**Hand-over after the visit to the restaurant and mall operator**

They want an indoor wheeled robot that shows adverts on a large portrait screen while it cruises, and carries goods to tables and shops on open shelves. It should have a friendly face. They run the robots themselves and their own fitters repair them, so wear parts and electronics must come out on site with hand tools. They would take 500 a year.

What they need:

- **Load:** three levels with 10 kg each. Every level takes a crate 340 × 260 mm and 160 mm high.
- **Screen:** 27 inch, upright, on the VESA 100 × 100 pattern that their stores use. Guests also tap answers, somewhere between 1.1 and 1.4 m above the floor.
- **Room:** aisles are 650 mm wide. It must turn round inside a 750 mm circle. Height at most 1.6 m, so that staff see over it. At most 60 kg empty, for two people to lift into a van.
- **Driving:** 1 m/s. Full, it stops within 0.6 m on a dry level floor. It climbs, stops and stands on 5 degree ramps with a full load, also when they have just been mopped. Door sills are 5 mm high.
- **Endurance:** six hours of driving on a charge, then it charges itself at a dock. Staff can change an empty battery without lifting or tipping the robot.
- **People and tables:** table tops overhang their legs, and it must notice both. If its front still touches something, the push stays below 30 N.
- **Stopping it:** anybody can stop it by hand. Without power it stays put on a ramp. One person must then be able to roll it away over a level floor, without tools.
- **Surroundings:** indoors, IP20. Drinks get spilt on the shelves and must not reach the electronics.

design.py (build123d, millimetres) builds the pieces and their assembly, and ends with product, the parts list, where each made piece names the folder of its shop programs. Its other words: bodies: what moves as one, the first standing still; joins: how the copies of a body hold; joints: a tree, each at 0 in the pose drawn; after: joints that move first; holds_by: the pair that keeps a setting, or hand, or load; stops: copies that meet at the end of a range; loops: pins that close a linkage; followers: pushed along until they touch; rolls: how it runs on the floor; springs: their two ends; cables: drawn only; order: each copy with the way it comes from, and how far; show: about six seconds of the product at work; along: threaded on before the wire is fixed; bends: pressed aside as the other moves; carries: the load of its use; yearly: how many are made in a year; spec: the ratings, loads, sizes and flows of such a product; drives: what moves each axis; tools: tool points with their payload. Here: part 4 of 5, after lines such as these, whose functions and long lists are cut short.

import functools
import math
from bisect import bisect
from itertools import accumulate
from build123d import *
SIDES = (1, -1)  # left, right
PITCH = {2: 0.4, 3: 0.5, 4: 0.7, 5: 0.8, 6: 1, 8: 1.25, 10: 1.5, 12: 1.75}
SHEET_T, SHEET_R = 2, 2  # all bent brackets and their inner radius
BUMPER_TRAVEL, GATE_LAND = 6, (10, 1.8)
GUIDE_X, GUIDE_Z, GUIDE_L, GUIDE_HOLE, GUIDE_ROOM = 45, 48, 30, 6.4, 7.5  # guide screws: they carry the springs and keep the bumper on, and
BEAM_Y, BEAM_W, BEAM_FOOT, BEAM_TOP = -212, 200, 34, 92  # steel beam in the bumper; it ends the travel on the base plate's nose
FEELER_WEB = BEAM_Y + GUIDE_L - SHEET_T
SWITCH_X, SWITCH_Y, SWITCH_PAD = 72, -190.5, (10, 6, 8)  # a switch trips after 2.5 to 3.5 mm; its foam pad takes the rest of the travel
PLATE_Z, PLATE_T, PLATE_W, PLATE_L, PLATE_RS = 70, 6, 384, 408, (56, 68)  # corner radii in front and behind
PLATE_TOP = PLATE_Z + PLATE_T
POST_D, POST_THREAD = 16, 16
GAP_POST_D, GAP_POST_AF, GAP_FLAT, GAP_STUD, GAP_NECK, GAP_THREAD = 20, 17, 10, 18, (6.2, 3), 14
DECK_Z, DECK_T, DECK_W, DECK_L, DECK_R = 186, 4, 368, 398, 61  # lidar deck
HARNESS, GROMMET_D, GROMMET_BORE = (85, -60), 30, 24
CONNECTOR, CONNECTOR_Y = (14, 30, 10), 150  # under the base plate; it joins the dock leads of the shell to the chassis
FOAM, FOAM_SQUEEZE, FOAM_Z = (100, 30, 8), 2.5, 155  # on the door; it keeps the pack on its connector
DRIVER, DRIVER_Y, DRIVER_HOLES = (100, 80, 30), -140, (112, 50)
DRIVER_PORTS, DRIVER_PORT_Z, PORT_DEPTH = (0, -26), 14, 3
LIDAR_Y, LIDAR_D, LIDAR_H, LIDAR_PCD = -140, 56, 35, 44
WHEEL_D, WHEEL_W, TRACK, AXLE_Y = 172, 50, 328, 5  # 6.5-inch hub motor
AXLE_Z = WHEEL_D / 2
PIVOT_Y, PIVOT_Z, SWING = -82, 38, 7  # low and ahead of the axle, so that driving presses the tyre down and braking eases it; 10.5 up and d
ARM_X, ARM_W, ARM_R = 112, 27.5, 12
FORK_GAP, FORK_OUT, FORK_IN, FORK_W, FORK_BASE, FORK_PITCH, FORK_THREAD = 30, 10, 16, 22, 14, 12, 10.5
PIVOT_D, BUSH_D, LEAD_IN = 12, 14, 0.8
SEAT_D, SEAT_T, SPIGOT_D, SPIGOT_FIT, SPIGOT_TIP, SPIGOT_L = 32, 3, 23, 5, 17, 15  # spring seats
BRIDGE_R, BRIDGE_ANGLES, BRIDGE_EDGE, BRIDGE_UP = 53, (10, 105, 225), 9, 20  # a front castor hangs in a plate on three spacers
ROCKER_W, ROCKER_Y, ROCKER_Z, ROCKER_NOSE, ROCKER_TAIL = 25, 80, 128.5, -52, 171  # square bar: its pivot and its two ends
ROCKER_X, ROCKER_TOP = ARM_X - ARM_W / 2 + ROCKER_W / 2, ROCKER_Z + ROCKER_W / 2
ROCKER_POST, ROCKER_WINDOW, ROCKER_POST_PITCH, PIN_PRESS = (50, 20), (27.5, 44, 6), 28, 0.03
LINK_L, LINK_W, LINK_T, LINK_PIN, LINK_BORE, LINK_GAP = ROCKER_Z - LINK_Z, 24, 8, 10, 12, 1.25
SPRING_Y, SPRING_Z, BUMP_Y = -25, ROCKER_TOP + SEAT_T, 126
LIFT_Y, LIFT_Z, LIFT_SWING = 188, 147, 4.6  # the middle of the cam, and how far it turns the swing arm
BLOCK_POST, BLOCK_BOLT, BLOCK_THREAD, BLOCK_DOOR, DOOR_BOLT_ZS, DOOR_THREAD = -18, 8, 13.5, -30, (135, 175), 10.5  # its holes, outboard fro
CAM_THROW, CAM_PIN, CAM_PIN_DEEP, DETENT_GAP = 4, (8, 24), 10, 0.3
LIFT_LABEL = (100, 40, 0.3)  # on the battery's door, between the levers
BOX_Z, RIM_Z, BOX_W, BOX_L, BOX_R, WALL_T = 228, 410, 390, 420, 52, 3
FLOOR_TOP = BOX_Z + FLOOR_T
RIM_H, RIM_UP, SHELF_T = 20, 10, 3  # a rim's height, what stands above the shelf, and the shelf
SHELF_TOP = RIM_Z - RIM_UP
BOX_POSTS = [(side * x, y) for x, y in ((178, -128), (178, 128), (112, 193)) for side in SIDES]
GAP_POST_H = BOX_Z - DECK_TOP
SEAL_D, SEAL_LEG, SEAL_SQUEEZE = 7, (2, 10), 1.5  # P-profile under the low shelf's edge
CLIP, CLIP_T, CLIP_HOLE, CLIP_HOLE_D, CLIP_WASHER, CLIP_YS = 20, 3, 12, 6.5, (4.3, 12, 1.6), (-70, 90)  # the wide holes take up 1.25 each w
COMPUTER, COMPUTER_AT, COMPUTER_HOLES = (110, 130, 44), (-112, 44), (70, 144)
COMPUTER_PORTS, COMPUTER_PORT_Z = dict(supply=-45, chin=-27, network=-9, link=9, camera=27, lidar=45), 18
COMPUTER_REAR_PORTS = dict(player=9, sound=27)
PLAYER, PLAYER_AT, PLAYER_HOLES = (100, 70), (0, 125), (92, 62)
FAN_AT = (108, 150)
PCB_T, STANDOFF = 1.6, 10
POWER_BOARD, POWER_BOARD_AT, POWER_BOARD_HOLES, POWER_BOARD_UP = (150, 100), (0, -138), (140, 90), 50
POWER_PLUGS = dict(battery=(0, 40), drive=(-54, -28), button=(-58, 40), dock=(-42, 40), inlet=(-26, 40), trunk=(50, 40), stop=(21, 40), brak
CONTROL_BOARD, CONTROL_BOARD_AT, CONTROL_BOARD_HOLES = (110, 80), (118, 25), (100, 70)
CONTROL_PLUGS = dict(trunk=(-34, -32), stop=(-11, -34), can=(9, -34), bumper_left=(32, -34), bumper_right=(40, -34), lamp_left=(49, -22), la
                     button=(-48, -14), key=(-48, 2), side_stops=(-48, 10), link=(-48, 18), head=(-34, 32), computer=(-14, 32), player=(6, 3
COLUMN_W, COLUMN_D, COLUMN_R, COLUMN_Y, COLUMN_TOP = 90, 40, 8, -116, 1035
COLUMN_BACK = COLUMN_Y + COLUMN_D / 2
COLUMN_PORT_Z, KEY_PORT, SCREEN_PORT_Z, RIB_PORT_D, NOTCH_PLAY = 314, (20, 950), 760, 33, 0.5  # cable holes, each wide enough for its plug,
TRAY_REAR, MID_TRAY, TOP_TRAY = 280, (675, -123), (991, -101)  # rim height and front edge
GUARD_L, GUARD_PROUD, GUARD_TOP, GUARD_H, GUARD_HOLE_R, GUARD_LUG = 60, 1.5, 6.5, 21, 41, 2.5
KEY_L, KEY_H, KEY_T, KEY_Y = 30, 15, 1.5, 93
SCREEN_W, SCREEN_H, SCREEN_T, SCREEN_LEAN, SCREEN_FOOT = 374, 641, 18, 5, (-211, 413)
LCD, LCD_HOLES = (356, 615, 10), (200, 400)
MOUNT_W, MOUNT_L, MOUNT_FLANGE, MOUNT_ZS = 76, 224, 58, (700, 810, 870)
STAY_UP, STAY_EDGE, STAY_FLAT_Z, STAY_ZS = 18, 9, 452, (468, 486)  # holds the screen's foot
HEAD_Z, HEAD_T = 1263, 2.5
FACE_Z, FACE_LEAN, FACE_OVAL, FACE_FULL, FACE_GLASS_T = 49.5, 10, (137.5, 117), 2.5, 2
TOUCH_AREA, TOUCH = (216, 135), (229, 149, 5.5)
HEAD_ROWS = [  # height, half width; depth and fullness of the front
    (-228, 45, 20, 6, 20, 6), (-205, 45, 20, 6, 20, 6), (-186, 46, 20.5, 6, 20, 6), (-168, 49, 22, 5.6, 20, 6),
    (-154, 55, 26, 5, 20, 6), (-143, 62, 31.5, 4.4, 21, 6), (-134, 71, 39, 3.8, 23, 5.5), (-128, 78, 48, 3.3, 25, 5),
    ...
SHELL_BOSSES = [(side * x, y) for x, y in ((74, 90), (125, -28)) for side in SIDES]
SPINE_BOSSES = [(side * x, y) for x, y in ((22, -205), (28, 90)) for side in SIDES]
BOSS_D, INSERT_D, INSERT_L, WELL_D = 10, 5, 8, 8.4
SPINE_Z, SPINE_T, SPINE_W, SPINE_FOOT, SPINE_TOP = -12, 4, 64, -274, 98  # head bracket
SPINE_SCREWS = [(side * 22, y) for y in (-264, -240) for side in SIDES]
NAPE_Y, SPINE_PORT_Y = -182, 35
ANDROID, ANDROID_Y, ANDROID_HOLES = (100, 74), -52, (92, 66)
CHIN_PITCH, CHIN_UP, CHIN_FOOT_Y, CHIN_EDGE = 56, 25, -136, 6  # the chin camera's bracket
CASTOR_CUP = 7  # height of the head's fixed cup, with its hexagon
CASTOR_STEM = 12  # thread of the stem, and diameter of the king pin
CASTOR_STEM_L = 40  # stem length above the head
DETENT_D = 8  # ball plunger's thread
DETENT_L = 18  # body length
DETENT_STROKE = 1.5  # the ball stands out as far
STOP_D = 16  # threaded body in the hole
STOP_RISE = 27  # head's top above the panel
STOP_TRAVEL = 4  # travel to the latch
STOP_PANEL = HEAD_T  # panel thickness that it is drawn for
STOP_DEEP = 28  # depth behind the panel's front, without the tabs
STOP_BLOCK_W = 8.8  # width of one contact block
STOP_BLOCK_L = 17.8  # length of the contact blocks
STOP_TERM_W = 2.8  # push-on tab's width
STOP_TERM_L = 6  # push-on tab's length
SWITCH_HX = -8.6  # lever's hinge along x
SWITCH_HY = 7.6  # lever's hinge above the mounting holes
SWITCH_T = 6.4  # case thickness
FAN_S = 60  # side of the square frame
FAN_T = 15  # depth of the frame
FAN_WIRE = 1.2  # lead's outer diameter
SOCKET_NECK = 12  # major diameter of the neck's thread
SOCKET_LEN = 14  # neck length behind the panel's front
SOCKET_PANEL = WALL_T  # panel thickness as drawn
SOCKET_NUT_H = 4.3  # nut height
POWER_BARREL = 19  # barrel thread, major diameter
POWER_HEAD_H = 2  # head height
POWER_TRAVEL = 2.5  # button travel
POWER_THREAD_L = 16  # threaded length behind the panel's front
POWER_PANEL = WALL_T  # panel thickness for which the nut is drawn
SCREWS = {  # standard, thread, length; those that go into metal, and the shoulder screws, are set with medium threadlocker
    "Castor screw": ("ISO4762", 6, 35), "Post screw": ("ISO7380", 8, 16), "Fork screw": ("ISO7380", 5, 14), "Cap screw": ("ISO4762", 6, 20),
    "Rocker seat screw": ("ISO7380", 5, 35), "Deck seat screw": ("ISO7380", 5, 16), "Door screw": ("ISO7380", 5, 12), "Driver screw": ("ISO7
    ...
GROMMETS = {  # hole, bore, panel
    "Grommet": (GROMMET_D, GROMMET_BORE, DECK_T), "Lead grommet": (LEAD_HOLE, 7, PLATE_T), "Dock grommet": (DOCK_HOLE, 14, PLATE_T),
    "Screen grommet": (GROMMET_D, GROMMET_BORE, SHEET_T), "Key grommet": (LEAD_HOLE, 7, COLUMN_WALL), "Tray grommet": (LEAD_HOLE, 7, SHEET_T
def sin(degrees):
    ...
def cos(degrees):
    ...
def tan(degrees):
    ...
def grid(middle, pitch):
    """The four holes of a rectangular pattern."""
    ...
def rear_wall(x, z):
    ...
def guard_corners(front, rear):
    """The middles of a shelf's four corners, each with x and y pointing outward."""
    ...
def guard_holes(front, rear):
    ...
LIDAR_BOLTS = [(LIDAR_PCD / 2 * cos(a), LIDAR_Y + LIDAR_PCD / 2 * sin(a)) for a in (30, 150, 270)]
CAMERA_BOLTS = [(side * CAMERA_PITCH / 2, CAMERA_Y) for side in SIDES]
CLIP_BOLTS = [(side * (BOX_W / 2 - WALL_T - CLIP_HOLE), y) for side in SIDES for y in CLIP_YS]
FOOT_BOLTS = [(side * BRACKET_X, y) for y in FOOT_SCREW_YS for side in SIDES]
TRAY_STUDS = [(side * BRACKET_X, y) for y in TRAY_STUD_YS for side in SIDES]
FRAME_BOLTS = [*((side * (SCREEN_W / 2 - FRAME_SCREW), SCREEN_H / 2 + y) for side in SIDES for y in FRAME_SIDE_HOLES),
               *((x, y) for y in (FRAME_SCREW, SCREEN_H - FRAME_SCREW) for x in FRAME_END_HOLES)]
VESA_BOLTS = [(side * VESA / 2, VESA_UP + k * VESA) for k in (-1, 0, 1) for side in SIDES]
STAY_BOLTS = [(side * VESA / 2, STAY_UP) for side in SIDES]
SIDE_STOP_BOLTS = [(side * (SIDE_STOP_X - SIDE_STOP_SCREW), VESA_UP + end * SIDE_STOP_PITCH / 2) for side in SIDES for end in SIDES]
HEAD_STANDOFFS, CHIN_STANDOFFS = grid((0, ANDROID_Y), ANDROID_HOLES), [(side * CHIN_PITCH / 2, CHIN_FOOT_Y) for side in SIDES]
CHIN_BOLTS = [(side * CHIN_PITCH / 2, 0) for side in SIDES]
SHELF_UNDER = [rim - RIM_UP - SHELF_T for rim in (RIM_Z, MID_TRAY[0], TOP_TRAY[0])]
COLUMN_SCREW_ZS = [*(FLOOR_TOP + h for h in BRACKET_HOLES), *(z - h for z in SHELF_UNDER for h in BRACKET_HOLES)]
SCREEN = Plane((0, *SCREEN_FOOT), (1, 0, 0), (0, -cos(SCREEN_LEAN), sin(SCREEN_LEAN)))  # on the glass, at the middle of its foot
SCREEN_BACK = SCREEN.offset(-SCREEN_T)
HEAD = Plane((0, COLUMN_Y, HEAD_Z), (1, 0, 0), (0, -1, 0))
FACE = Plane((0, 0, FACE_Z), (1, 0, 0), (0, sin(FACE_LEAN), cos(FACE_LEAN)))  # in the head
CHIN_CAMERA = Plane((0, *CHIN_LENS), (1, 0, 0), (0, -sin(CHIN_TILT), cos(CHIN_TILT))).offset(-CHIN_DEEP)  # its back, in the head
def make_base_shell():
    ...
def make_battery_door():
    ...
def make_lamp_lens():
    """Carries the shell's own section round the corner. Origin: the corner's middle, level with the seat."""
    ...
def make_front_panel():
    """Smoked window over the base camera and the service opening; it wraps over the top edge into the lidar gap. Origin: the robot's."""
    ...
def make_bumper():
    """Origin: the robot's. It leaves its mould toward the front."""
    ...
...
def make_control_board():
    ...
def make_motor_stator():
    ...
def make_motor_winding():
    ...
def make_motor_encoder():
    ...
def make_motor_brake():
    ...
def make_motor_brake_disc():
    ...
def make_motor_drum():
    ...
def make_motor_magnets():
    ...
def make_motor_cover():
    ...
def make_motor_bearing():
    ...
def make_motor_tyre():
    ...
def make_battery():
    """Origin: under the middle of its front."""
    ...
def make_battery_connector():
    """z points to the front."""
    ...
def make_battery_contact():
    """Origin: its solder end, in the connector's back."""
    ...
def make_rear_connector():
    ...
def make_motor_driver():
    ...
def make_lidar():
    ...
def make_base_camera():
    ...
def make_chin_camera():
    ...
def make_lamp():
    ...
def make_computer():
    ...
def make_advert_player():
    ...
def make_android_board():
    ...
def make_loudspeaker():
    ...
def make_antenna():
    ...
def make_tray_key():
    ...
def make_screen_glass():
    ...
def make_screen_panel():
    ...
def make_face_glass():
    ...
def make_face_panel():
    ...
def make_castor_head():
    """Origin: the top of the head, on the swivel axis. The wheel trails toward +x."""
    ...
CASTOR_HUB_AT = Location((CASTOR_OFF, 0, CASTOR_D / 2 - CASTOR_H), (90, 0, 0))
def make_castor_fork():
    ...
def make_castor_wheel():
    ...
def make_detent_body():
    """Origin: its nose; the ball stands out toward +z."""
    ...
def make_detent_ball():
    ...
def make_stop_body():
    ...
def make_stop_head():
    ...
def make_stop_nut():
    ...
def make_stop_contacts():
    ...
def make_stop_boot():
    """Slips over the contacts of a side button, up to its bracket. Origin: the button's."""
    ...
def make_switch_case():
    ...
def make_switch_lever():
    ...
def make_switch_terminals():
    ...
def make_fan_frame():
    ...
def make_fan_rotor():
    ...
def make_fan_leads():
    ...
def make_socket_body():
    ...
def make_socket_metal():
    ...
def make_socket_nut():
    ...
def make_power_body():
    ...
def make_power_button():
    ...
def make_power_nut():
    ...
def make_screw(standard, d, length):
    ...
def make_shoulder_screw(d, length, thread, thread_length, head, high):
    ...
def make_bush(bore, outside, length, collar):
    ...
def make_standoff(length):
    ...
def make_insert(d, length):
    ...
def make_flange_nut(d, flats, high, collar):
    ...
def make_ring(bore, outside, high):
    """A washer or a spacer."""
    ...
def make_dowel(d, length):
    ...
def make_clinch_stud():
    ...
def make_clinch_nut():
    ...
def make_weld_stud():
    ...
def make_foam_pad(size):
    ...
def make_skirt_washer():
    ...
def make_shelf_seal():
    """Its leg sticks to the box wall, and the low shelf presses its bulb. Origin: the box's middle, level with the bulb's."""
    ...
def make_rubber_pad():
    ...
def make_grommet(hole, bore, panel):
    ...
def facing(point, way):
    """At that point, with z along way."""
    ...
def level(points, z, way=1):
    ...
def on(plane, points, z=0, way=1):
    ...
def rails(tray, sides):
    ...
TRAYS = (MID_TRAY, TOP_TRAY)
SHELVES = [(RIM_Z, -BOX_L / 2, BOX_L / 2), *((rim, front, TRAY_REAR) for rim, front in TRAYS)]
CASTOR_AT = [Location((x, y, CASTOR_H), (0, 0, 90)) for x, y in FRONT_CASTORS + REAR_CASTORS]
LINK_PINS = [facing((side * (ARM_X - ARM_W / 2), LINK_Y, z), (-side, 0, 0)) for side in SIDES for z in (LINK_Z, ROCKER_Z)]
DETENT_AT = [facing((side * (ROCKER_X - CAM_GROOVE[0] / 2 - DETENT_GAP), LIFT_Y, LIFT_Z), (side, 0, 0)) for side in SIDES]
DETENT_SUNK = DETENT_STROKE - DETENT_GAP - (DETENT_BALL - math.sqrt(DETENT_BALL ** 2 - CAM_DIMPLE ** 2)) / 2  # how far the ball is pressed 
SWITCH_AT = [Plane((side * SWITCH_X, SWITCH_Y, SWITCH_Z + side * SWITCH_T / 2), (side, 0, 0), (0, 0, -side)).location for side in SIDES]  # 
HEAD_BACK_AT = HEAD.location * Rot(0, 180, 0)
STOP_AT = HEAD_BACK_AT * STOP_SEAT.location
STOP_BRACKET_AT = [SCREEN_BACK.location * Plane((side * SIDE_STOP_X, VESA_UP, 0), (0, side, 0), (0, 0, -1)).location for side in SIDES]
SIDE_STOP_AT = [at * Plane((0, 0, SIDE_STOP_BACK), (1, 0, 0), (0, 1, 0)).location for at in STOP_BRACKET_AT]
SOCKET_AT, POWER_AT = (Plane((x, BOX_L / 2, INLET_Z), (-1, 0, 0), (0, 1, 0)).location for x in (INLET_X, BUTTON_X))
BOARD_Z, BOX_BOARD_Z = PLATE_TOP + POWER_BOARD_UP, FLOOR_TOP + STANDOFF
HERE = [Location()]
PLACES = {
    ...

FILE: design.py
    "Column screw": [facing((side * (COLUMN_W / 2 + 0.05 + SHEET_T), COLUMN_Y, z), (side, 0, 0)) for side in SIDES for z in COLUMN_SCREW_ZS],
    "Box wall": [Pos(0, 0, BOX_Z)],
    "Wall clip": [Location((side * (BOX_W / 2 - WALL_T), y, FLOOR_TOP), (0, 0, 90 + side * 90)) for side in SIDES for y in CLIP_YS],
    "Clip washer": level(CLIP_BOLTS, FLOOR_TOP + CLIP_T),
    "Clip screw": level(CLIP_BOLTS, FLOOR_TOP + CLIP_T + CLIP_WASHER[2]),
    "Shelf seal": [Pos(0, 0, SHELF_UNDER[0] + SEAL_SQUEEZE - SEAL_D / 2)],
    "Low shelf": [Pos(0, 0, SHELF_UNDER[0])],
    "Column seal": [Pos(0, COLUMN_Y, SHELF_TOP)],
    "Shelf screw": level(BOX_POSTS + FOOT_BOLTS, SHELF_TOP),
    "Tray bracket": [Pos(0, COLUMN_Y, z) for z in SHELF_UNDER[1:]],
    "Middle tray": [Pos(0, 0, SHELF_UNDER[1])], "Top tray": [Pos(0, 0, SHELF_UNDER[2])],
    "Tray stud": [at for z in SHELF_UNDER[1:] for at in level(TRAY_STUDS, z, -1)],
    "Tray nut": [at for z in SHELF_UNDER[1:] for at in level(TRAY_STUDS, z - SHEET_T, -1)],
    "Rear rail": [Location((0, TRAY_REAR, rim - RIM_H), (0, 0, 180)) for rim, front in TRAYS],
    "Front rail": [Pos(side * (FRONT_RAIL_X + BOX_W / 2 - RAIL_END) / 2, front, rim - RIM_H) for rim, front in TRAYS for side in SIDES],
    "Middle rail": rails(MID_TRAY, SIDES), "Top rail": rails(TOP_TRAY, [1]), "Key rail": rails(TOP_TRAY, [-1]),
    "Tray key": [Plane((-BOX_W / 2, KEY_Y, TOP_TRAY[0] - RIM_H / 2 - 1.5), (0, -1, 0), (-1, 0, 0)).location],
    "Corner guard": [Pos(0, 0, rim - RIM_H) * at for rim, front, rear in SHELVES for at in guard_corners(front, rear)],
    "Guard screw": [Pos(0, 0, rim - RIM_UP + GUARD_LUG) * at for rim, front, rear in SHELVES for at in guard_holes(front, rear)],
    "Screen mount": HERE, "Screen stay": HERE, "Stop bracket": STOP_BRACKET_AT,
    "Mount screw": [facing((0, COLUMN_Y - COLUMN_D / 2 - SHEET_T, z), (0, -1, 0)) for z in MOUNT_ZS + STAY_ZS],
    "Screen back": [SCREEN_BACK.location],
    "Clinch nut": level(FOOT_BOLTS, FLOOR_TOP + SHEET_T) + level(FOOT_BOLTS, SHELF_UNDER[0] - SHEET_T, -1) + on(SCREEN_BACK, VESA_BOLTS + STAY_BOLTS + SIDE_STOP_BOLTS, SHEET_T),
    "VESA screw": on(SCREEN_BACK, VESA_BOLTS + STAY_BOLTS + SIDE_STOP_BOLTS, -SHEET_T, -1),
    "Frame side": [SCREEN.location * Location((side * SCREEN_W / 2, SCREEN_H / 2, 0), (0, 0, side * 90)) for side in SIDES],
    "Frame end": [SCREEN.location, SCREEN.location * Location((0, SCREEN_H, 0), (0, 0, 180))],
    "Frame screw": on(SCREEN_BACK, FRAME_BOLTS, 0, -1),
    "Screen glass": [SCREEN.location * Pos(0, SCREEN_H / 2)], "Screen panel": [SCREEN.location * Pos(0, SCREEN_H / 2)],
    "Panel screw": on(SCREEN_BACK, grid((0, SCREEN_H / 2), LCD_HOLES), 0, -1),
    "Head bracket": [HEAD.offset(SPINE_Z - SPINE_T).location],
    "Spine screw": on(HEAD, SPINE_SCREWS, -COLUMN_D / 2, -1),
    "Android board": [HEAD.location * Pos(0, ANDROID_Y, SPINE_Z + STANDOFF)],
    "Camera standoff": on(HEAD, CHIN_STANDOFFS, SPINE_Z),
    "Camera bracket": [HEAD.location],
    "Chin camera": [HEAD.location * CHIN_CAMERA.location],
    "Camera screw": [HEAD.location * at for at in on(CHIN_CAMERA, CHIN_BOLTS, PCB_T)],
    "Head front": [HEAD.location], "Chin window": [HEAD.location], "Left ear": [HEAD.location], "Right ear": [HEAD.location],
    "Head insert": on(HEAD, SHELL_BOSSES, 0, -1) + on(HEAD, SPINE_BOSSES, SPINE_Z, -1),
    "Face glass": [HEAD.location * FACE.location], "Face panel": [HEAD.location * FACE.location],
    "Antenna": [HEAD.location * FACE.location * Location((side * (TOUCH[0] / 2 + 10), 15, -FACE_GLASS_T - HEAD_T), (0, 180, 0)) for side in SIDES],
    "Face screw": on(HEAD, SPINE_BOSSES, SPINE_Z - SPINE_T, -1),
    "Head back": [HEAD_BACK_AT],
    "Head screw": on(HEAD, SHELL_BOSSES, -HEAD_T, -1),
    "Nape screw": on(HEAD, [(0, NAPE_Y)], -HEAD_ROWS[0][4], -1),
    "Stop body": [STOP_AT, *SIDE_STOP_AT], "Stop button": [STOP_AT, *SIDE_STOP_AT],
    "Stop nut": [STOP_AT, *(at * Pos(0, 0, STOP_PANEL - SHEET_T) for at in SIDE_STOP_AT)],  # the brackets are thinner than the head
    "Stop contacts": [STOP_AT, *SIDE_STOP_AT], "Stop boot": SIDE_STOP_AT,
}


def placed(name, piece=None):
    piece = piece or make_screw(*SCREWS[name])
    return [at * piece for at in PLACES[name]]


if __name__ == "__main__":
    assembly = Compound(children=[
        *placed("Base plate", make_base_plate()),  # Base plate
        *placed("Castor head", make_castor_head()),  # Castor head
        *placed("Castor fork", make_castor_fork()),  # Castor fork
        *placed("Castor wheel", make_castor_wheel()),  # Castor wheel
        *placed("Bridge spacer", make_ring(6.4, 12, BRIDGE_UP)),  # Bridge spacer
        *placed("Castor bridge", make_castor_bridge()),  # Castor bridge
        *placed("Castor screw"),  # Castor screw
        *placed("Castor nut", make_flange_nut(CASTOR_STEM, 18, 12, 26)),  # Castor nut
        *placed("Castor spacer", make_castor_spacer()),  # Castor spacer
        *placed("Pivot fork", make_pivot_fork()),  # Pivot fork
        *placed("Fork screw"),  # Fork screw
        *placed("Swing arm", make_swing_arm()),  # Swing arm
        *placed("Pivot bush", make_bush(PIVOT_D, BUSH_D, 12, 20)),  # Pivot bush
        *placed("Pivot screw", make_shoulder_screw(PIVOT_D, FORK_OUT + FORK_GAP, 10, 16, 18, 8)),  # Pivot screw
        *placed("Axle cap", make_axle_cap()),  # Axle cap
        *placed("Cap screw"),  # Cap screw
        *placed("Motor stator", make_motor_stator()),  # Motor stator
        *placed("Motor winding", make_motor_winding()),  # Motor winding
        *placed("Motor encoder", make_motor_encoder()),  # Motor encoder
        *placed("Motor drum", make_motor_drum()),  # Motor drum
        *placed("Motor magnets", make_motor_magnets()),  # Motor magnets
        *placed("Motor cover", make_motor_cover()),  # Motor cover
        *placed("Motor tyre", make_motor_tyre()),  # Motor tyre
        *placed("Motor brake", make_motor_brake()),  # Motor brake
        *placed("Motor brake disc", make_motor_brake_disc()),  # Motor brake disc
        *placed("Motor bearing", make_motor_bearing()),  # Motor bearing
        *placed("Link", make_link()),  # Link
        *placed("Link bush", make_bush(LINK_PIN, LINK_BORE, 7, 18)),  # Link bush
        *placed("Link screw", make_shoulder_screw(LINK_PIN, 10, 8, 13, 16, 7)),  # Link screw
        *placed("Rocker", make_rocker()),  # Rocker
        *placed("Rocker post", make_rocker_post()),  # Rocker post
        *placed("Rocker pin", make_dowel(PIVOT_D, ROCKER_POST[0])),  # Rocker pin
        *placed("Spring seat", make_spring_seat()),  # Spring seat
        *placed("Rocker seat screw"),  # Rocker seat screw
        *placed("Bump post", make_bump_post()),  # Bump post
        *placed("Deck seat screw"),  # Deck seat screw
        *placed("Wheel spring", make_wheel_spring()),  # Wheel spring
        *placed("Rubber pad", make_rubber_pad()),  # Rubber pad
        *placed("Lift block", make_lift_block()),  # Lift block
        *placed("Lift cam", make_lift_cam()),  # Lift cam
        *placed("Cam pin", make_dowel(*CAM_PIN)),  # Cam pin
        *placed("Lift lever", make_lift_lever()),  # Lift lever
        *placed("Lever screw"),  # Lever screw
        *placed("Detent body", make_detent_body()),  # Detent body
        *placed("Detent ball", make_detent_ball()),  # Detent ball
        *placed("Battery tray", make_battery_tray()),  # Battery tray
        *placed("Battery stud", make_clinch_stud()),  # Battery stud
        *placed("Battery nut", make_flange_nut(5, 8, 5, 11.8)),  # Battery nut
        *placed("Battery connector", make_battery_connector()),  # Battery connector
        *placed("Battery contact", make_battery_contact()),  # Battery contact
        *placed("Connector screw"),  # Connector screw
        *placed("Battery", make_battery()),  # Battery
        *placed("Battery door", make_battery_door()),  # Battery door
        *placed("Foam pad", make_foam_pad(FOAM)),  # Foam pad
        *placed("Lift label", make_foam_pad(LIFT_LABEL)),  # Lift label
        *placed("Door screw"),  # Door screw
        *placed("Motor driver", make_motor_driver()),  # Motor driver
        *placed("Driver screw"),  # Driver screw
        *placed("Long standoff", make_standoff(POWER_BOARD_UP)),  # Long standoff
        *placed("Power board", make_power_board()),  # Power board
        *placed("Base post", make_base_post()),  # Base post
        *placed("Post screw"),  # Post screw
        *placed("Lidar deck", make_lidar_deck()),  # Lidar deck
        *placed("Rear connector", make_rear_connector()),  # Rear connector
        *placed("Lidar", make_lidar()),  # Lidar
        *placed("Base camera", make_base_camera()),  # Base camera
        *placed("Sensor screw"),  # Sensor screw
        *placed("Lamp", make_lamp()),  # Lamp
        *placed("Grommet", make_grommet(*GROMMETS["Grommet"])),  # Grommet
        *placed("Lead grommet", make_grommet(*GROMMETS["Lead grommet"])),  # Lead grommet
        *placed("Dock grommet", make_grommet(*GROMMETS["Dock grommet"])),  # Dock grommet
        *placed("Screen grommet", make_grommet(*GROMMETS["Screen grommet"])),  # Screen grommet
        *placed("Key grommet", make_grommet(*GROMMETS["Key grommet"])),  # Key grommet
        *placed("Tray grommet", make_grommet(*GROMMETS["Tray grommet"])),  # Tray grommet
        *placed("Gap post", make_gap_post()),  # Gap post
        *placed("Base shell", make_base_shell()),  # Base shell
        *placed("Front panel", make_front_panel()),  # Front panel
        *placed("Front panel screw"),  # Front panel screw
        *placed("Lamp lens", make_lamp_lens()),  # Lamp lens
        *placed("Skirt washer", make_skirt_washer()),  # Skirt washer
        *placed("Skirt screw"),  # Skirt screw
        *placed("Charging strip", make_charging_strip()),  # Charging strip
        *placed("Strip screw"),  # Strip screw
        *placed("Terminal screw"),  # Terminal screw
        *placed("Socket body", make_socket_body()),  # Socket body
        *placed("Socket metal", make_socket_metal()),  # Socket metal
        *placed("Socket nut", make_socket_nut()),  # Socket nut
        *placed("Power button body", make_power_body()),  # Power button body
        *placed("Power button", make_power_button()),  # Power button
        *placed("Power button nut", make_power_nut()),  # Power button nut
        *placed("Bumper", make_bumper()),  # Bumper
        *placed("Bumper insert", make_insert(5, 10)),  # Bumper insert
        *placed("Bumper beam", make_bumper_beam()),  # Bumper beam
        *placed("Beam screw"),  # Beam screw
        *placed("Switch pad", make_foam_pad(SWITCH_PAD)),  # Switch pad
        *placed("Bumper spring", make_bumper_spring()),  # Bumper spring
        *placed("Guide screw", make_shoulder_screw(6, GUIDE_L, 5, 9.5, 10, 4.5)),  # Guide screw
        *placed("Bumper bracket", make_bumper_bracket()),  # Bumper bracket
        *placed("Bumper bracket screw"),  # Bumper bracket screw
        *placed("Bumper switch", make_switch_case()),  # Bumper switch
        *placed("Switch lever", make_switch_lever()),  # Switch lever
        *placed("Switch terminals", make_switch_terminals()),  # Switch terminals
        *placed("Switch screw"),  # Switch screw
        *placed("Box floor", make_box_floor()),  # Box floor
        *placed("Box post", make_box_post()),  # Box post
        *placed("Floor screw"),  # Floor screw
        *placed("Standoff", make_standoff(STANDOFF)),  # Standoff
        *placed("Control board", make_control_board()),  # Control board
        *placed("Advert player", make_advert_player()),  # Advert player
        *placed("Board screw"),  # Board screw
        *placed("Navigation computer", make_computer()),  # Navigation computer
        *placed("Loudspeaker", make_loudspeaker()),  # Loudspeaker
        *placed("Unit screw"),  # Unit screw
        *placed("Fan frame", make_fan_frame()),  # Fan frame
        *placed("Fan rotor", make_fan_rotor()),  # Fan rotor
        *placed("Fan leads", make_fan_leads()),  # Fan leads
        *placed("Fan screw"),  # Fan screw
        *placed("Column", make_column()),  # Column
        *placed("Column bracket", make_column_bracket()),  # Column bracket
        *placed("Column screw"),  # Column screw
        *placed("Box wall", make_box_wall()),  # Box wall
        *placed("Wall clip", make_wall_clip()),  # Wall clip
        *placed("Clip washer", make_ring(*CLIP_WASHER)),  # Clip washer
        *placed("Clip screw"),  # Clip screw
        *placed("Shelf seal", make_shelf_seal()),  # Shelf seal
        *placed("Low shelf", make_low_shelf()),  # Low shelf
        *placed("Shelf screw"),  # Shelf screw
        *placed("Column seal", make_column_seal()),  # Column seal
        *placed("Tray bracket", make_tray_bracket()),  # Tray bracket
        *placed("Middle tray", make_middle_tray()),  # Middle tray
        *placed("Top tray", make_top_tray()),  # Top tray
        *placed("Tray stud", make_weld_stud()),  # Tray stud
        *placed("Tray nut", make_flange_nut(5, 8, 5, 11.8)),  # Tray nut
        *placed("Rear rail", make_rear_rail()),  # Rear rail
        *placed("Front rail", make_front_rail()),  # Front rail
        *placed("Middle rail", make_middle_rail()),  # Middle rail
        *placed("Top rail", make_top_rail()),  # Top rail
        *placed("Key rail", make_key_rail()),  # Key rail
        *placed("Tray key", make_tray_key()),  # Tray key
        *placed("Corner guard", make_corner_guard()),  # Corner guard
        *placed("Guard screw"),  # Guard screw
        *placed("Screen mount", make_screen_mount()),  # Screen mount
        *placed("Screen stay", make_screen_stay()),  # Screen stay
        *placed("Stop bracket", make_stop_bracket()),  # Stop bracket
        *placed("Mount screw"),  # Mount screw
        *placed("Screen back", make_screen_back()),  # Screen back
        *placed("Clinch nut", make_clinch_nut()),  # Clinch nut
        *placed("VESA screw"),  # VESA screw
        *placed("Frame side", make_frame_side()),  # Frame side
        *placed("Frame end", make_frame_end()),  # Frame end
        *placed("Frame screw"),  # Frame screw
        *placed("Screen glass", make_screen_glass()),  # Screen glass
        *placed("Screen panel", make_screen_panel()),  # Screen panel
        *placed("Panel screw"),  # Panel screw
        *placed("Head bracket", make_head_bracket()),  # Head bracket
        *placed("Spine screw"),  # Spine screw
        *placed("Android board", make_android_board()),  # Android board
        *placed("Camera standoff", make_standoff(CHIN_UP)),  # Camera standoff
        *placed("Camera bracket", make_camera_bracket()),  # Camera bracket
        *placed("Chin camera", make_chin_camera()),  # Chin camera
        *placed("Camera screw"),  # Camera screw
        *placed("Head front", make_head_front()),  # Head front
        *placed("Chin window", make_chin_window()),  # Chin window
        *placed("Left ear", make_left_ear()),  # Left ear
        *placed("Right ear", make_right_ear()),  # Right ear
        *placed("Head insert", make_insert(4, INSERT_L)),  # Head insert
        *placed("Face glass", make_face_glass()),  # Face glass
        *placed("Face panel", make_face_panel()),  # Face panel
        *placed("Antenna", make_antenna()),  # Antenna
        *placed("Face screw"),  # Face screw
        *placed("Head back", make_head_back()),  # Head back
        *placed("Head screw"),  # Head screw
        *placed("Nape screw"),  # Nape screw
        *placed("Stop body", make_stop_body()),  # Stop body
        *placed("Stop button", make_stop_head()),  # Stop button
        *placed("Stop nut", make_stop_nut()),  # Stop nut
        *placed("Stop contacts", make_stop_contacts()),  # Stop contacts
        *placed("Stop boot", make_stop_boot()),  # Stop boot
    ])


# The product

def copies(name, *numbers):
    return [f"{name}-{k}" for k in numbers or range(1, len(PLACES[name]) + 1)]


def spot(at, *point):
    return list((at * Pos(*point)).position)


def way(at, *direction):
    return list((at * Pos(*direction)).position - at.position)


def thread(male, d, start, end, pitch=None, at=(0, 0)):
    return {"male": male, "d": d, "pitch": pitch or PITCH[d], "from": [*at, start], "to": [*at, end]}


def bought(name, material, finish, grams, *threads, **more):
    return {"bought": name, "material": material, "finish": finish, "grams": grams, **({"threads": list(threads)} if threads else {}), **more}


def standoff(length):
    return bought(f"hexagon spacer M3 x {length}, male-female, brass", "brass", "brass", round(0.2 * length + 0.2, 1),
                  thread(True, 3, -0.75, -6), thread(False, 3, length, length - 6))


STEEL, SHEET_STEEL, PLATE_ALLOY, BAR_ALLOY, PROFILE = "mild steel S235", "steel DC01", "aluminium 5052-H32", "aluminium 6061-T6", "aluminium 6063-T6"
WHITE, GREY, ORANGE = "#f1f2ee", "#59636a", "#f7962a"
MADE = {
    "Base plate": (STEEL, "zinc steel"), "Box floor": (STEEL, "black paint"), "Head bracket": ("structural steel S355", "zinc steel"), "Axle cap": (STEEL, "zinc steel"),
    **{name: (STEEL, "zinc steel") for name in ("Castor bridge", "Link", "Lift lever")}, "Lift cam": ("free-cutting steel 11SMnPb30", "zinc steel"),
    **{name: (SHEET_STEEL, "zinc steel") for name in ("Battery tray", "Bumper bracket", "Bumper beam", "Column bracket", "Camera bracket")},
    **{name: (SHEET_STEEL, GREY + " paint") for name in ("Tray bracket", "Screen mount", "Screen stay", "Stop bracket")},
    "Lidar deck": (PLATE_ALLOY, "aluminium"), "Box wall": (PLATE_ALLOY, WHITE + " paint"), "Battery door": (PLATE_ALLOY, WHITE + " paint"), "Screen back": (PLATE_ALLOY, "#b4b8b8 paint"),
    **{name: (PLATE_ALLOY, GREY + " paint") for name in ("Low shelf", "Middle tray", "Top tray")},
    **{name: (PROFILE, GREY + " paint") for name in ("Rear rail", "Front rail", "Middle rail", "Top rail", "Key rail")},
    "Column": (PROFILE, WHITE + " paint"), "Wall clip": (PROFILE, WHITE + " paint"), "Frame side": (PROFILE, "aluminium"), "Frame end": (PROFILE, "aluminium"),
    **{name: (BAR_ALLOY, "aluminium") for name in ("Pivot fork", "Swing arm", "Rocker", "Rocker post", "Castor spacer", "Lift block", "Spring seat", "Base post", "Bump post", "Box post", "Gap post")},
    "Wheel spring": ("spring steel", "zinc steel"), "Bumper spring": ("stainless steel 304", "stainless steel"),
    "Charging strip": ("brass C360", "nickel"),
    **{name: ("ABS", WHITE + " plastic") for name in ("Base shell", "Bumper", "Head front")}, "Head back": ("ABS", "#c4c8c8 plastic"),
    "Front panel": ("PC", "#0c0d10 plastic"), "Chin window": ("PC", "#1c1f24 plastic"), "Lamp lens": ("PC", "#ff9478 plastic"),
    "Corner guard": ("TPU", ORANGE + " plastic"), "Left ear": ("silicone", ORANGE + " plastic"), "Right ear": ("silicone", ORANGE + " plastic"),
    "Column seal": ("rubber EPDM", "dark grey rubber"),
    "Power board": ("FR4", "green plastic"), "Control board": ("FR4", "green plastic"),
}
HUB_MOTOR = "brushless servo hub motor 6.5 inch, 24 V 200 W, 7 N m, with spring-applied brake 6 N m 6 W, 4096-count encoder, IP65"
CASTOR = "swivel castor 75 x 25 rubber, offset 20, height 96, stem M12 x 40, 60 kg"
DETENT = "ball plunger M8 x 18, socket, steel, 15 to 30 N"
BATTERY_PLUG = "blind-mate battery connector, floating, 2 x 40 A and 4 signal contacts, panel mount"
STOP = "emergency stop button 16 mm, 30 mm head, twist release, 2 NC, 2.8 push-on tabs, for a 2.5 panel"
SWITCH = "subminiature microswitch with lever, 20 x 10, 5 A, solder"
FAN = "axial fan 60 x 60 x 15, 12 V, 28 m3/h"
SOCKET = "DC barrel socket, panel 5.5 x 2.5, M12, 30 V 10 A, for a 3 panel"
BUTTON = "panel push button 19 mm, latching, flush, 5 A, for a 3 panel"
DISPLAY = "27-inch LCD module with LED backlight and bonded cover glass, eDP, 12 V 25 W"
TOUCH_DISPLAY = "10.1-inch touch display with bonded cover glass, 5 V 3 W"
BOUGHT = {
    "Motor stator": bought(HUB_MOTOR, "steel", "steel", 1050), "Motor winding": bought(HUB_MOTOR, "copper", "copper", 380),
    "Motor encoder": bought(HUB_MOTOR, "FR4", "green plastic", 20), "Motor drum": bought(HUB_MOTOR, "aluminium", "black paint", 520),

    "Motor magnets": bought(HUB_MOTOR, "steel", "nickel", 190), "Motor cover": bought(HUB_MOTOR, "aluminium", "black paint", 130),
    "Motor tyre": bought(HUB_MOTOR, "rubber", "dark grey rubber", 580), "Motor bearing": bought(HUB_MOTOR, "steel", "steel", 40),
    "Motor brake": bought(HUB_MOTOR, "steel", "zinc steel", 300), "Motor brake disc": bought(HUB_MOTOR, "steel", "steel", 25),
    "Castor head": bought(CASTOR, "steel", "zinc steel", 85, thread(True, CASTOR_STEM, 0, CASTOR_STEM_L)),
    "Castor fork": bought(CASTOR, "steel", "zinc steel", 112), "Castor wheel": bought(CASTOR, "rubber", "grey rubber", 101),
    "Castor nut": bought("serrated flange nut M12, class 8, zinc plated, DIN 6923", "steel", "zinc steel", 22.3, thread(False, CASTOR_STEM, 0, 12)),
    "Bridge spacer": bought("aluminium round spacer M6 x 20, plain, outside 12", "aluminium", "aluminium", 4.37),
    "Link screw": bought("shoulder screw 10 x 10, M8, ISO 7379, 12.9", "steel", "blackened steel", 20.4, thread(True, 8, -2.8, -13)),
    "Link bush": bought("flanged plain bush 10 x 12 x 7, flange 18, plastic", "plastic", "dark grey plastic", 0.56),
    "Rocker pin": {"bought": f"ISO2338 {PIVOT_D}x{ROCKER_POST[0]}"}, "Cam pin": {"bought": f"ISO2338 {CAM_PIN[0]}x{CAM_PIN[1]}"},
    "Detent body": bought(DETENT, "steel", "blackened steel", 5.39, thread(True, DETENT_D, -DETENT_L, 0)), "Detent ball": bought(DETENT, "hardened steel", "steel", 0.37),
    "Pivot screw": bought("shoulder screw 12 x 40, M10, ISO 7379, 12.9", "steel", "blackened steel", 57.9, thread(True, 10, -3, -16)),
    "Guide screw": bought("shoulder screw 6 x 30, M5, ISO 7379, 12.9", "steel", "blackened steel", 10.4, thread(True, 5, -2.4, -9.5)),
    "Pivot bush": bought("flanged plain bush 12 x 14 x 12, flange 20, plastic", "plastic", "dark grey plastic", 0.94),
    "Rubber pad": bought("self-adhesive rubber buffer 16 x 5, NBR, 70 Shore A", "rubber", "black rubber", 0.9),
    "Foam pad": bought("self-adhesive EPDM foam strip 30 x 8, 100 long", "foam", "black rubber", 3.4),
    "Switch pad": bought("self-adhesive EPDM foam strip 10 x 8, firm, 6 long", "foam", "black rubber", 0.1),
    "Shelf seal": bought("self-adhesive EPDM sponge seal, P-profile with a 7 bulb, 1510 long", "foam", "black rubber", 25),
    "Skirt washer": bought("self-adhesive rubber washer 4.5 x 10 x 3, EPDM", "rubber", "black rubber", 0.25),
    "Rear connector": bought("wire-to-wire plug and receptacle, 2-way, 9 A, keyed and latched, on an adhesive mount", "pa6", "white plastic", 6),
    **{name: bought(f"rubber grommet, hole {hole}, bore {bore}, panel {panel}", "rubber", "black rubber", hole / 10) for name, (hole, bore, panel) in GROMMETS.items()},
    "Standoff": standoff(STANDOFF), "Camera standoff": standoff(CHIN_UP), "Long standoff": standoff(POWER_BOARD_UP),
    "Bumper insert": {"bought": "INSERT M5x10"}, "Head insert": {"bought": "INSERT M4x8"}, "Clinch nut": {"bought": "CLINCH M4"},
    "Tray stud": bought("capacitor-discharge weld stud M5 x 10, aluminium, ISO 13918", "aluminium", "aluminium", 0.6, thread(True, 5, 2, 10)),
    **{name: bought("serrated flange nut M5, class 8, zinc plated, DIN 6923", "steel", "zinc steel", 2.1, thread(False, 5, 0, 5)) for name in ("Tray nut", "Battery nut")},
    "Battery stud": {"bought": "STUD M5x16"}, "Clip washer": bought("heavy washer DIN 7349 for M4, 12 x 1.6, zinc steel", "steel", "zinc steel", 1.2),
    "Battery": bought("slide-in Li-ion battery pack 25.9 V 30 Ah, 30 A peak, with protection board (BMS), thermistor and charge gauge on CAN", "steel", "black paint", 5200),
    "Battery connector": bought(BATTERY_PLUG, "pa6", "black plastic", 17), "Battery contact": bought(BATTERY_PLUG, "brass", "brass", 4),
    "Motor driver": bought("two-axis servo driver for hub motors, 24 V, 2 x 15 A (30 A peak), CAN and enable input", "aluminium", "black paint", 380),
    "Lidar": bought("2D time-of-flight lidar, 25 m, 5 V 2 W", "plastic", "black plastic", 120, *(thread(False, 3, 0, 6, at=(x, y - LIDAR_Y)) for x, y in LIDAR_BOLTS)),
    "Base camera": bought("structured-light depth camera, USB, 5 V 2 W", "aluminium", "black paint", 60, *(thread(False, 3, 0, -6, at=(x, 0)) for x, y in CAMERA_BOLTS)),
    "Chin camera": bought("depth camera module, field of view 87 x 58 degrees, USB, 5 V 1.5 W", "plastic", "black plastic", 18),
    "Lamp": bought("LED lamp module, red-orange, 12 V 0.7 W", "plastic", "#ff6a40 plastic", 4),
    "Navigation computer": bought("fanless embedded computer with two Ethernet ports and line output, 12 V 15 W", "aluminium", "black paint", 700),
    "Advert player": bought("signage player board with eDP output, Ethernet, line input and amplifier, 12 V 6 W", "FR4", "blue plastic", 70),
    "Android board": bought("Android board with Wi-Fi, 4G and microphone, 12 V 6 W", "FR4", "blue plastic", 75),
    "Loudspeaker": bought("boxed loudspeaker 8 ohm 5 W", "plastic", "black plastic", 60),
    "Antenna": bought("adhesive flexible antenna, Wi-Fi and 4G", "plastic", "black plastic", 1),
    "Tray key": bought("adhesive membrane key with blue LED, 12 V 0.1 W", "plastic", "#46b4f5 plastic", 1),
    "Screen glass": bought(DISPLAY, "glass", "#0b0c10 plastic", 250),
    "Screen panel": bought(DISPLAY, "steel", "#8d8a9c plastic", 3400, *(thread(False, 3, -FRAME_D, 6 - FRAME_D, at=at) for at in grid((0, 0), LCD_HOLES))),
    "Face glass": bought(TOUCH_DISPLAY, "glass", "#0b0c10 plastic", 125), "Face panel": bought(TOUCH_DISPLAY, "plastic", "#6f8fe8 plastic", 330),
    "Stop body": bought(STOP, "pa6", "black plastic", 5, thread(True, STOP_D, -0.5, -9.5, 1)), "Stop button": bought(STOP, "pa6", "red plastic", 6),
    "Stop nut": bought(STOP, "pa6", "grey plastic", 1.5, thread(False, STOP_D, -STOP_PANEL, -STOP_PANEL - 3.9, 1)), "Stop contacts": bought(STOP, "pa6", "grey plastic", 5),
    "Stop boot": bought("rubber terminal boot 23 x 23 x 38 for a 16 mm emergency stop button, four lead holes", "rubber", "black rubber", 7),
    "Lift label": bought("adhesive polyester label 100 x 40: levers up, no brakes; levers down to park and on ramps", "plastic", "yellow plastic", 1.6),
    "Bumper switch": bought(SWITCH, "pbt", "black plastic", 1.3), "Switch lever": bought(SWITCH, "stainless steel 301", "stainless steel", 0.15),
    "Switch terminals": bought(SWITCH, "brass", "brass", 0.28),
    "Fan frame": bought(FAN, "pbt", "black plastic", 24.4), "Fan rotor": bought(FAN, "pbt", "black plastic", 16.8), "Fan leads": bought(FAN, "pvc", "red plastic", 0.17),
    "Socket body": bought(SOCKET, "pbt", "black plastic", 2, thread(True, SOCKET_NECK, -SOCKET_LEN, 0, 1)), "Socket metal": bought(SOCKET, "brass", "nickel", 0.55),
    "Socket nut": bought(SOCKET, "brass", "nickel", 2.1, thread(False, SOCKET_NECK, -SOCKET_PANEL, -SOCKET_PANEL - SOCKET_NUT_H, 1)),
    "Power button body": bought(BUTTON, "stainless steel", "stainless steel", 21.6, thread(True, POWER_BARREL, 0, -POWER_THREAD_L, 1)),
    "Power button": bought(BUTTON, "stainless steel", "stainless steel", 3.6),
    "Power button nut": bought(BUTTON, "brass", "nickel", 4.2, thread(False, POWER_BARREL, -POWER_PANEL, -POWER_PANEL - 3, 1)),
    **{name: {"bought": f"{standard} M{d}x{length}"} for name, (standard, d, length) in SCREWS.items()},
}
BOUGHT |= {name: BOUGHT[name] | {"finish": "zinc steel"} for name in ("Shelf screw", "Skirt screw", "Frame screw", "Door screw", "Lever screw")}  # bright where they show
PIECES = {**{name: {"folder": name.lower().replace(" ", "_"), "material": material, "finish": finish} for name, (material, finish) in MADE.items()}, **BOUGHT}
PIECES["Gap post"]["threads"] = [thread(True, 8, -GAP_NECK[1], -GAP_STUD), thread(False, 8, GAP_POST_H, GAP_POST_H - GAP_THREAD)]
PIECES["Base post"]["threads"] = [thread(False, 8, 0, POST_THREAD), thread(False, 8, DECK_Z - PLATE_TOP, DECK_Z - PLATE_TOP - POST_THREAD)]
PIECES["Rocker post"]["threads"] = [thread(False, 8, ROCKER_POST_H, ROCKER_POST_H - POST_THREAD)]
PIECES["Lift block"]["threads"] = [thread(False, 8, BLOCK_TOP, BLOCK_TOP - POST_THREAD, at=(BLOCK_POST, 0))]

HANDS = list(zip((1, 2), SIDES, ("left", "right")))
STATOR, ROTOR = ("Motor stator", "Motor winding", "Motor encoder", "Motor brake"), ("Motor drum", "Motor magnets", "Motor cover", "Motor tyre", "Motor brake disc")
CASTOR_PARTS = ("Castor head", "Castor fork", "Castor wheel")
ABOVE, BELOW, FRONT, REAR, LEFT, RIGHT = [0, 0, 1], [0, 0, -1], [0, -1, 0], [0, 1, 0], [1, 0, 0], [-1, 0, 0]
SCREEN_OUT, SCREEN_IN, WALL_OUT, WALL_IN = list(SCREEN.z_dir), list(-SCREEN.z_dir), list(rear_wall(0, 0).z_dir), list(-rear_wall(0, 0).z_dir)


def each(names, k):
    return [f"{name}-{k}" for name in names]


def pair(name, k):
    """The two copies of that name which belong to side k."""
    return copies(name, 2 * k - 1, 2 * k)


def joined(how, one, *others):
    return [[other, one, how] for group in others for other in group]


def put(what, side=None, travel=30):
    return {"put": what, **({"from": side, "travel": travel} if side else {})}


def along_axis(name, *numbers, travel=25):
    """Copies that come in along their own axis, those of one direction in one step."""
    steps = {}
    for k in numbers or range(1, len(PLACES[name]) + 1):
        steps.setdefault(tuple(round(v, 5) for v in way(PLACES[name][k - 1], 0, 0, 1)), []).append(f"{name}-{k}")
    return [put(what, list(side), travel) for side, what in steps.items()]


def built(name, side, travel, *steps):
    """A group that is built aside and then put in."""
    return [{"group": name, "steps": list(steps)}, put(["@" + name], side, travel)]


def tray_rails(k):
    return [f"Rear rail-{k}", *pair("Front rail", k), *(copies("Middle rail") if k == 1 else ["Top rail-1", "Key rail-1"])]


def four(name, k):
    return copies(name, *range(4 * k - 3, 4 * k + 1))


def cable(d, corners, finish="black rubber", first="frame", held=0):
    """Straight runs between the corners, with bends of three diameters' radius; the first points, as many as held, move with the body first."""
    points = [Vector(*corner) for corner in corners]
    runs = [(b - a).normalized() for a, b in zip(points, points[1:])]
    through = [(points[0], runs[0])]
    for corner, before, after in zip(points[1:], runs, runs[1:]):
        reach = 3.1 * d * tan(before.get_angle(after) / 2)
        through += [(corner - before * reach, before), (corner + after * reach, after)]
    through.append((points[-1], runs[-1]))
    return {"d": d, "finish": finish, "through": [[first if k < held else "frame", list(at), list(heading)] for k, (at, heading) in enumerate(through)]}


def power_plug(name, z, shift=0):
    """From that plug of the power board straight up to z."""
    x, y = POWER_BOARD_AT[0] + POWER_PLUGS[name][0] + shift, POWER_BOARD_AT[1] + POWER_PLUGS[name][1]
    return [(x, y, BOARD_Z + PCB_T), (x, y, z)]


def control_plug(name, z):
    x, y = CONTROL_BOARD_AT[0] + CONTROL_PLUGS[name][0], CONTROL_BOARD_AT[1] + CONTROL_PLUGS[name][1]
    return [(x, y, BOX_BOARD_Z + PCB_T), (x, y, z)]


def player_plug(x, z, end=-1):
    """From a socket in the player's front or rear row straight up to z."""
    y = PLAYER_AT[1] + end * (PLAYER[1] / 2 - 4)
    return [(x, y, BOX_BOARD_Z + PCB_T + 6), (x, y, z)]


def computer_plug(name, z):
    """From that socket in the computer's front or rear, outward and up to z."""
    end, level = 1 if name in COMPUTER_REAR_PORTS else -1, BOX_BOARD_Z + COMPUTER_PORT_Z
    x, y = COMPUTER_AT[0] + (COMPUTER_PORTS | COMPUTER_REAR_PORTS)[name], COMPUTER_AT[1] + end * COMPUTER[1] / 2
    return [(x, y - end * PORT_DEPTH, level), (x, y + end * 25, level), (x, y + end * 25, z)]


def connector_pin(lane, end, reach):
    """From the rear connector's front or rear, straight out."""
    return [(lane, CONNECTOR_Y + end * (CONNECTOR[1] / 2 + out), PLATE_Z - CONNECTOR[2] / 2) for out in (0, reach)]


def driver_plug(side, port, x):
    """From a socket in the driver's side, outward to x."""
    return [(side * at, DRIVER_Y + DRIVER_PORTS[port], DRIVER_Z) for at in (DRIVER[0] / 2 - PORT_DEPTH, x)]


def riser(angle, low, high, r=8):
    """Up through the grommets of deck and box floor."""
    x, y = HARNESS[0] + r * cos(angle), HARNESS[1] + r * sin(angle)
    return [(x, y, low), (x, y, high)]


def climb(x, up, lane, y=COLUMN_Y):
    """Through the column's grommet, and over into its own lane."""
    z = COLUMN_PORT_Z + up
    return [(x, COLUMN_BACK + 90, z), (x, y, z), (x, y, z + 50), (lane, y, z + 150)]


def in_head(*points):
    return [spot(HEAD.location, *point) for point in points]


def side_stop_lead(k, row):
    """From below the screen's mount up to a lower tab of that side's stop button, in the row toward the screen (1) or the trays (-1)."""
    at, down, deep = SIDE_STOP_AT[k - 1], -SIDES[k - 1], -STOP_DEEP - STOP_TERM_L
    return [spot(at, down * x, row * (STOP_BLOCK_L / 2 - 0.8 * STOP_TERM_W), deep - out) for x, out in ((120, 20), (STOP_BLOCK_W / 2, 20), (STOP_BLOCK_W / 2, 0))]


BAY_X, LANES = 78, ((2, "black rubber"), (-2, "red rubber"))  # the motor leads' lane beside the battery, and those of the dock leads
DRIVER_Z = PLATE_TOP + DRIVER_PORT_Z
SOCKET_Z, SOCKET_Y = SPINE_Z + STANDOFF + PCB_T + 3, ANDROID_Y - ANDROID[1] / 2  # the Android board's lower sockets, in the head
TOP_SOCKET_Y, FAN_LEAD = ANDROID_Y + ANDROID[1] / 2 - 4, spot(PLACES["Fan leads"][0], 0, -FAN_S / 2 - 12, FAN_WIRE / 2)
KEY_Z = TOP_TRAY[0] - RIM_H + KEY_NOTCH[1] - 1.5

product = {
    "name": "Advertising and delivery robot",
    "yearly": 500,
    "pieces": {name: PIECES[name] for name in PLACES},
    "bodies": {
        "frame": ["Base plate-1"],
        **{f"{hand} arm": each(("Swing arm", "Axle cap", *STATOR), k) + pair("Pivot bush", k) + pair("Cap screw", k) + copies("Link screw", 2 * k - 1) for k, side, hand in HANDS},
        **{f"{hand} link": [f"Link-{k}", *pair("Link bush", k)] for k, side, hand in HANDS},
        **{f"{hand} rocker": each(("Rocker", "Spring seat", "Rocker seat screw", "Castor spacer"), k) + pair("Pivot bush", k + 2) + [f"Link screw-{2 * k}", f"Castor head-{k + 2}"] for k, side, hand in HANDS},
        **{f"{hand} lift": each(("Lift cam", "Cam pin", "Lift lever"), k) + pair("Lever screw", k) for k, side, hand in HANDS},
        **{f"{hand} detent": [f"Detent ball-{k}"] for k, side, hand in HANDS},
        **{f"{hand} wheel": each(ROTOR, k) + pair("Motor bearing", k) for k, side, hand in HANDS},
        **{f"castor {part} {k}": [f"Castor {part}-{k}"] for k in range(1, 5) for part in ("fork", "wheel")},
        "bumper": [copy for name in ("Bumper", "Bumper insert", "Bumper beam", "Beam screw", "Switch pad", "Guide screw") for copy in copies(name)],
        **{f"{hand} switch lever": [f"Switch lever-{k}"] for k, side, hand in HANDS},
        **{f"{hand} stop button": [f"Stop button-{k + 1}"] for k, side, hand in HANDS},
        "stop button": ["Stop button-1"], "power button": ["Power button-1"], "fan rotor": ["Fan rotor-1"]},
    "joins": [
        *(join for k, side, hand in HANDS for one, others in (("Swing arm", pair("Pivot bush", k)), ("Rocker", pair("Pivot bush", k + 2)), ("Link", pair("Link bush", k)),
                                                              ("Rocker post", [f"Rocker pin-{k}"]), ("Lift cam", [f"Cam pin-{k}"])) for join in joined("press", f"{one}-{k}", others)),
        *joined("press", "Bumper-1", copies("Bumper insert")), *joined("press", "Head front-1", copies("Head insert")), *joined("press", "Battery tray-1", copies("Battery stud")),
        *joined("press", "Column bracket-1", four("Clinch nut", 1)), *joined("press", "Column bracket-2", four("Clinch nut", 2)), *joined("press", "Screen back-1", copies("Clinch nut")[8:]),
        *([grommet, plate, "snap"] for grommet, plate in zip(copies("Grommet"), ("Lidar deck-1", "Box floor-1", "Column-1"))),
        *joined("snap", "Base plate-1", copies("Lead grommet"), copies("Dock grommet")), ["Screen grommet-1", "Screen mount-1", "snap"],
        ["Key grommet-1", "Column-1", "snap"], ["Tray grommet-1", "Tray bracket-2", "snap"],
        *([pad, seat, "glue"] for pad, seat in zip(copies("Rubber pad"), copies("Bump post") + copies("Spring seat", 3, 4))),
        *joined("glue", "Base plate-1", copies("Skirt washer"), copies("Rear connector")), *joined("glue", "Bumper beam-1", copies("Switch pad")),
        ["Shelf seal-1", "Box wall-1", "glue"], ["Column seal-1", "Column-1", "press"],
        *([boot, contacts, "press"] for boot, contacts in zip(copies("Stop boot"), copies("Stop contacts", 2, 3))),
        ["Foam pad-1", "Battery door-1", "glue"], ["Lift label-1", "Battery door-1", "glue"], *joined("glue", "Lidar deck-1", copies("Lamp")), *joined("glue", "Base shell-1", copies("Lamp lens")),
        *joined("weld", "Box wall-1", copies("Wall clip")),
        *(join for k, tray in ((1, "Middle tray-1"), (2, "Top tray-1")) for join in joined("weld", tray, four("Tray stud", k)) + joined("glue", tray, tray_rails(k))),
        ["Tray key-1", "Key rail-1", "glue"], *joined("glue", "Screen glass-1", copies("Frame side"), copies("Frame end")),
        *joined("glue", "Head front-1", copies("Face glass"), copies("Chin window"), copies("Antenna"))],
    "joints": [
        # Tyre and rear castor stand on the two ends of a balance, and the floor sets it; the spring on the rocker adds to the tyre's share
        *({"name": f"{hand} suspension", "type": "hinge", "on": "frame", "moves": f"{hand} arm", "at": [side * ARM_X, PIVOT_Y, PIVOT_Z], "axis": LEFT, "range": [-SWING, SWING],
           "holds_by": "load"} for k, side, hand in HANDS),
        *({"name": f"{hand} link", "type": "hinge", "on": f"{hand} arm", "moves": f"{hand} link", "at": spot(LINK_PINS[2 * k - 2], 0, 0, LINK_T / 2), "axis": LEFT} for k, side, hand in HANDS),
        *({"name": f"{hand} rocker", "type": "hinge", "on": "frame", "moves": f"{hand} rocker", "at": [side * ROCKER_X, ROCKER_Y, ROCKER_Z], "axis": RIGHT} for k, side, hand in HANDS),
        *({"name": f"{hand} lift", "type": "hinge", "on": "frame", "moves": f"{hand} lift", "at": [side * ROCKER_X, LIFT_Y, LIFT_Z], "axis": [0, -side, 0],
           "after": {f"{hand} suspension": LIFT_SWING}, "holds_by": [f"Detent ball-{k}", f"Lift cam-{k}"]} for k, side, hand in HANDS),
        *({"name": f"{hand} detent", "type": "slide", "on": "frame", "moves": f"{hand} detent", "at": spot(DETENT_AT[k - 1], 0, 0, 0), "axis": [-side, 0, 0],
           "range": [0, DETENT_STROKE - DETENT_SUNK]} for k, side, hand in HANDS),
        *({"name": f"{hand} wheel", "type": "hinge", "on": f"{hand} arm", "moves": f"{hand} wheel", "at": [side * TRACK / 2, AXLE_Y, AXLE_Z], "axis": LEFT} for k, side, hand in HANDS),
        *({"name": f"castor swivel {k}", "type": "hinge", "on": body, "moves": f"castor fork {k}", "at": spot(at, 0, 0, -CASTOR_CUP), "axis": ABOVE}
          for k, (at, body) in enumerate(zip(CASTOR_AT, ("frame", "frame", "left rocker", "right rocker")), 1)),
        *({"name": f"castor roll {k}", "type": "hinge", "on": f"castor fork {k}", "moves": f"castor wheel {k}", "at": spot(at * CASTOR_HUB_AT, 0, 0, 0), "axis": LEFT}
          for k, at in enumerate(CASTOR_AT, 1)),
        {"name": "bumper", "type": "slide", "on": "frame", "moves": "bumper", "at": [0, FEELER_WEB, GUIDE_Z], "axis": REAR, "range": [0, BUMPER_TRAVEL]},
        *({"name": f"{hand} switch", "type": "hinge", "on": "frame", "moves": f"{hand} switch lever", "at": spot(SWITCH_AT[k - 1], SWITCH_HX, SWITCH_HY, SWITCH_T / 2),
           "axis": [0, 0, side], "range": [0, 10.5]} for k, side, hand in HANDS),
        {"name": "stop button", "type": "slide", "on": "frame", "moves": "stop button", "at": spot(STOP_AT, 0, 0, STOP_RISE), "axis": way(STOP_AT, 0, 0, -1), "range": [0, STOP_TRAVEL]},
        *({"name": f"{hand} stop button", "type": "slide", "on": "frame", "moves": f"{hand} stop button", "at": spot(SIDE_STOP_AT[k - 1], 0, 0, STOP_RISE),
           "axis": [-side, 0, 0], "range": [0, STOP_TRAVEL]} for k, side, hand in HANDS),
        {"name": "power button", "type": "slide", "on": "frame", "moves": "power button", "at": spot(POWER_AT, 0, 0, POWER_HEAD_H), "axis": FRONT, "range": [0, POWER_TRAVEL]},
        {"name": "fan", "type": "hinge", "on": "frame", "moves": "fan rotor", "at": [*FAN_AT, FLOOR_TOP + FAN_T / 2], "axis": ABOVE}],
    "loops": [{"between": [f"{hand} link", f"{hand} rocker"], "at": spot(LINK_PINS[2 * k - 1], 0, 0, LINK_T / 2), "axis": LEFT} for k, side, hand in HANDS],
    "stops": [
        *({"joint": f"{hand} suspension", "at": -SWING, "between": [f"Rocker-{k}", f"Rubber pad-{k}"]} for k, side, hand in HANDS),
        *({"joint": f"{hand} suspension", "at": SWING, "between": [f"Spring seat-{k}", f"Rubber pad-{k + 2}"]} for k, side, hand in HANDS),
        {"joint": "bumper", "at": 0, "between": ["Guide screw-1", "Bumper bracket-1"]}, {"joint": "bumper", "at": BUMPER_TRAVEL, "between": ["Bumper beam-1", "Base plate-1"]}],
    "followers": [{"joint": f"{hand} {joint}", "between": each(between, k), "toward": -1} for k, side, hand in HANDS
                  for joint, between in (("switch", ("Switch lever", "Switch pad")), ("detent", ("Detent ball", "Lift cam")))],
    "bends": [[f"Switch pad-{k}", f"{part}-{k}"] for k in (1, 2) for part in ("Switch lever", "Bumper switch")] + [[f"Rubber pad-{k}", f"Rocker-{k}"] for k in (1, 2)],
    "springs": [
        *({"copy": f"Wheel spring-{k}", "from": [f"{hand} rocker", [side * ROCKER_X, SPRING_Y, SPRING_Z]], "to": ["frame", [side * ROCKER_X, SPRING_Y, DECK_Z - SEAT_T]]} for k, side, hand in HANDS),
        *({"copy": f"Bumper spring-{k}", "from": ["bumper", [side * GUIDE_X, BEAM_Y + SHEET_T, GUIDE_Z]], "to": ["frame", [side * GUIDE_X, FEELER_WEB, GUIDE_Z]]} for k, side, hand in HANDS)],
    "rolls": {"along": FRONT, "wheels": [[f"{hand} wheel", f"Motor tyre-{k}"] for k, side, hand in HANDS] + [[f"castor roll {k}", f"Castor wheel-{k}"] for k in range(1, 5)]},
    # Full speed is 1 m/s; it speeds up at 0.4 m/s2, takes slopes at 0.5 m/s and reverses at 0.3 m/s, but never down a slope.
    # A tyre presses with 82 N, plus a third of the load of its rear castor, plus 0.44 of its driving force or less 0.44 of its braking force.
    # Standing, the two carry 200 N of the empty 53 kg and 265 N of the full 83 kg. From rest it climbs a square edge of 7 empty and 7.5 full at a friction of 0.5,
    # and from 0.7 on one of 13, which is all that the arms can follow.
    # Full, a slope of 5 degrees pulls with 71 N and rolling takes 12 N: a wheel climbs with 3.6 N m and holds with 3.1 N m. At a friction of 0.3 the tyres climb with 104 N;
    # downhill they and rolling hold back 74 N, at 0.5 103 N.
    # The driver brakes at 1 m/s2 and stops it in 0.5 m, on a slope at 0.4 m/s2 in 0.3 to 0.4 m. The spring-applied brakes, 6 N m each, stop it on the level in 0.25 to 0.4 m.
    # The tyres slip before the rear castors lift: these keep 44 N at a friction of 0.5 and 21 N at 0.8, empty, and 77 N and 46 N with 10 kg on the top tray.
    "drives": [
        *({"joint": f"{hand} wheel", "by": [f"Motor stator-{k}", f"Motor magnets-{k}"], "rated": 7, "peak": 18, "speed": 666, "brake": True} for k, side, hand in HANDS)],
    "tools": [{"on": name + "-1", "at": [0, (max(front, COLUMN_BACK) + rear) / 2, rim - RIM_UP], "payload_kg": 10} for name, (rim, front, rear) in zip(("Low shelf", "Middle tray", "Top tray"), SHELVES)],
    "carries": [{"on": [name + "-1"], "newtons": 100} for name in ("Low shelf", "Middle tray", "Top tray")],
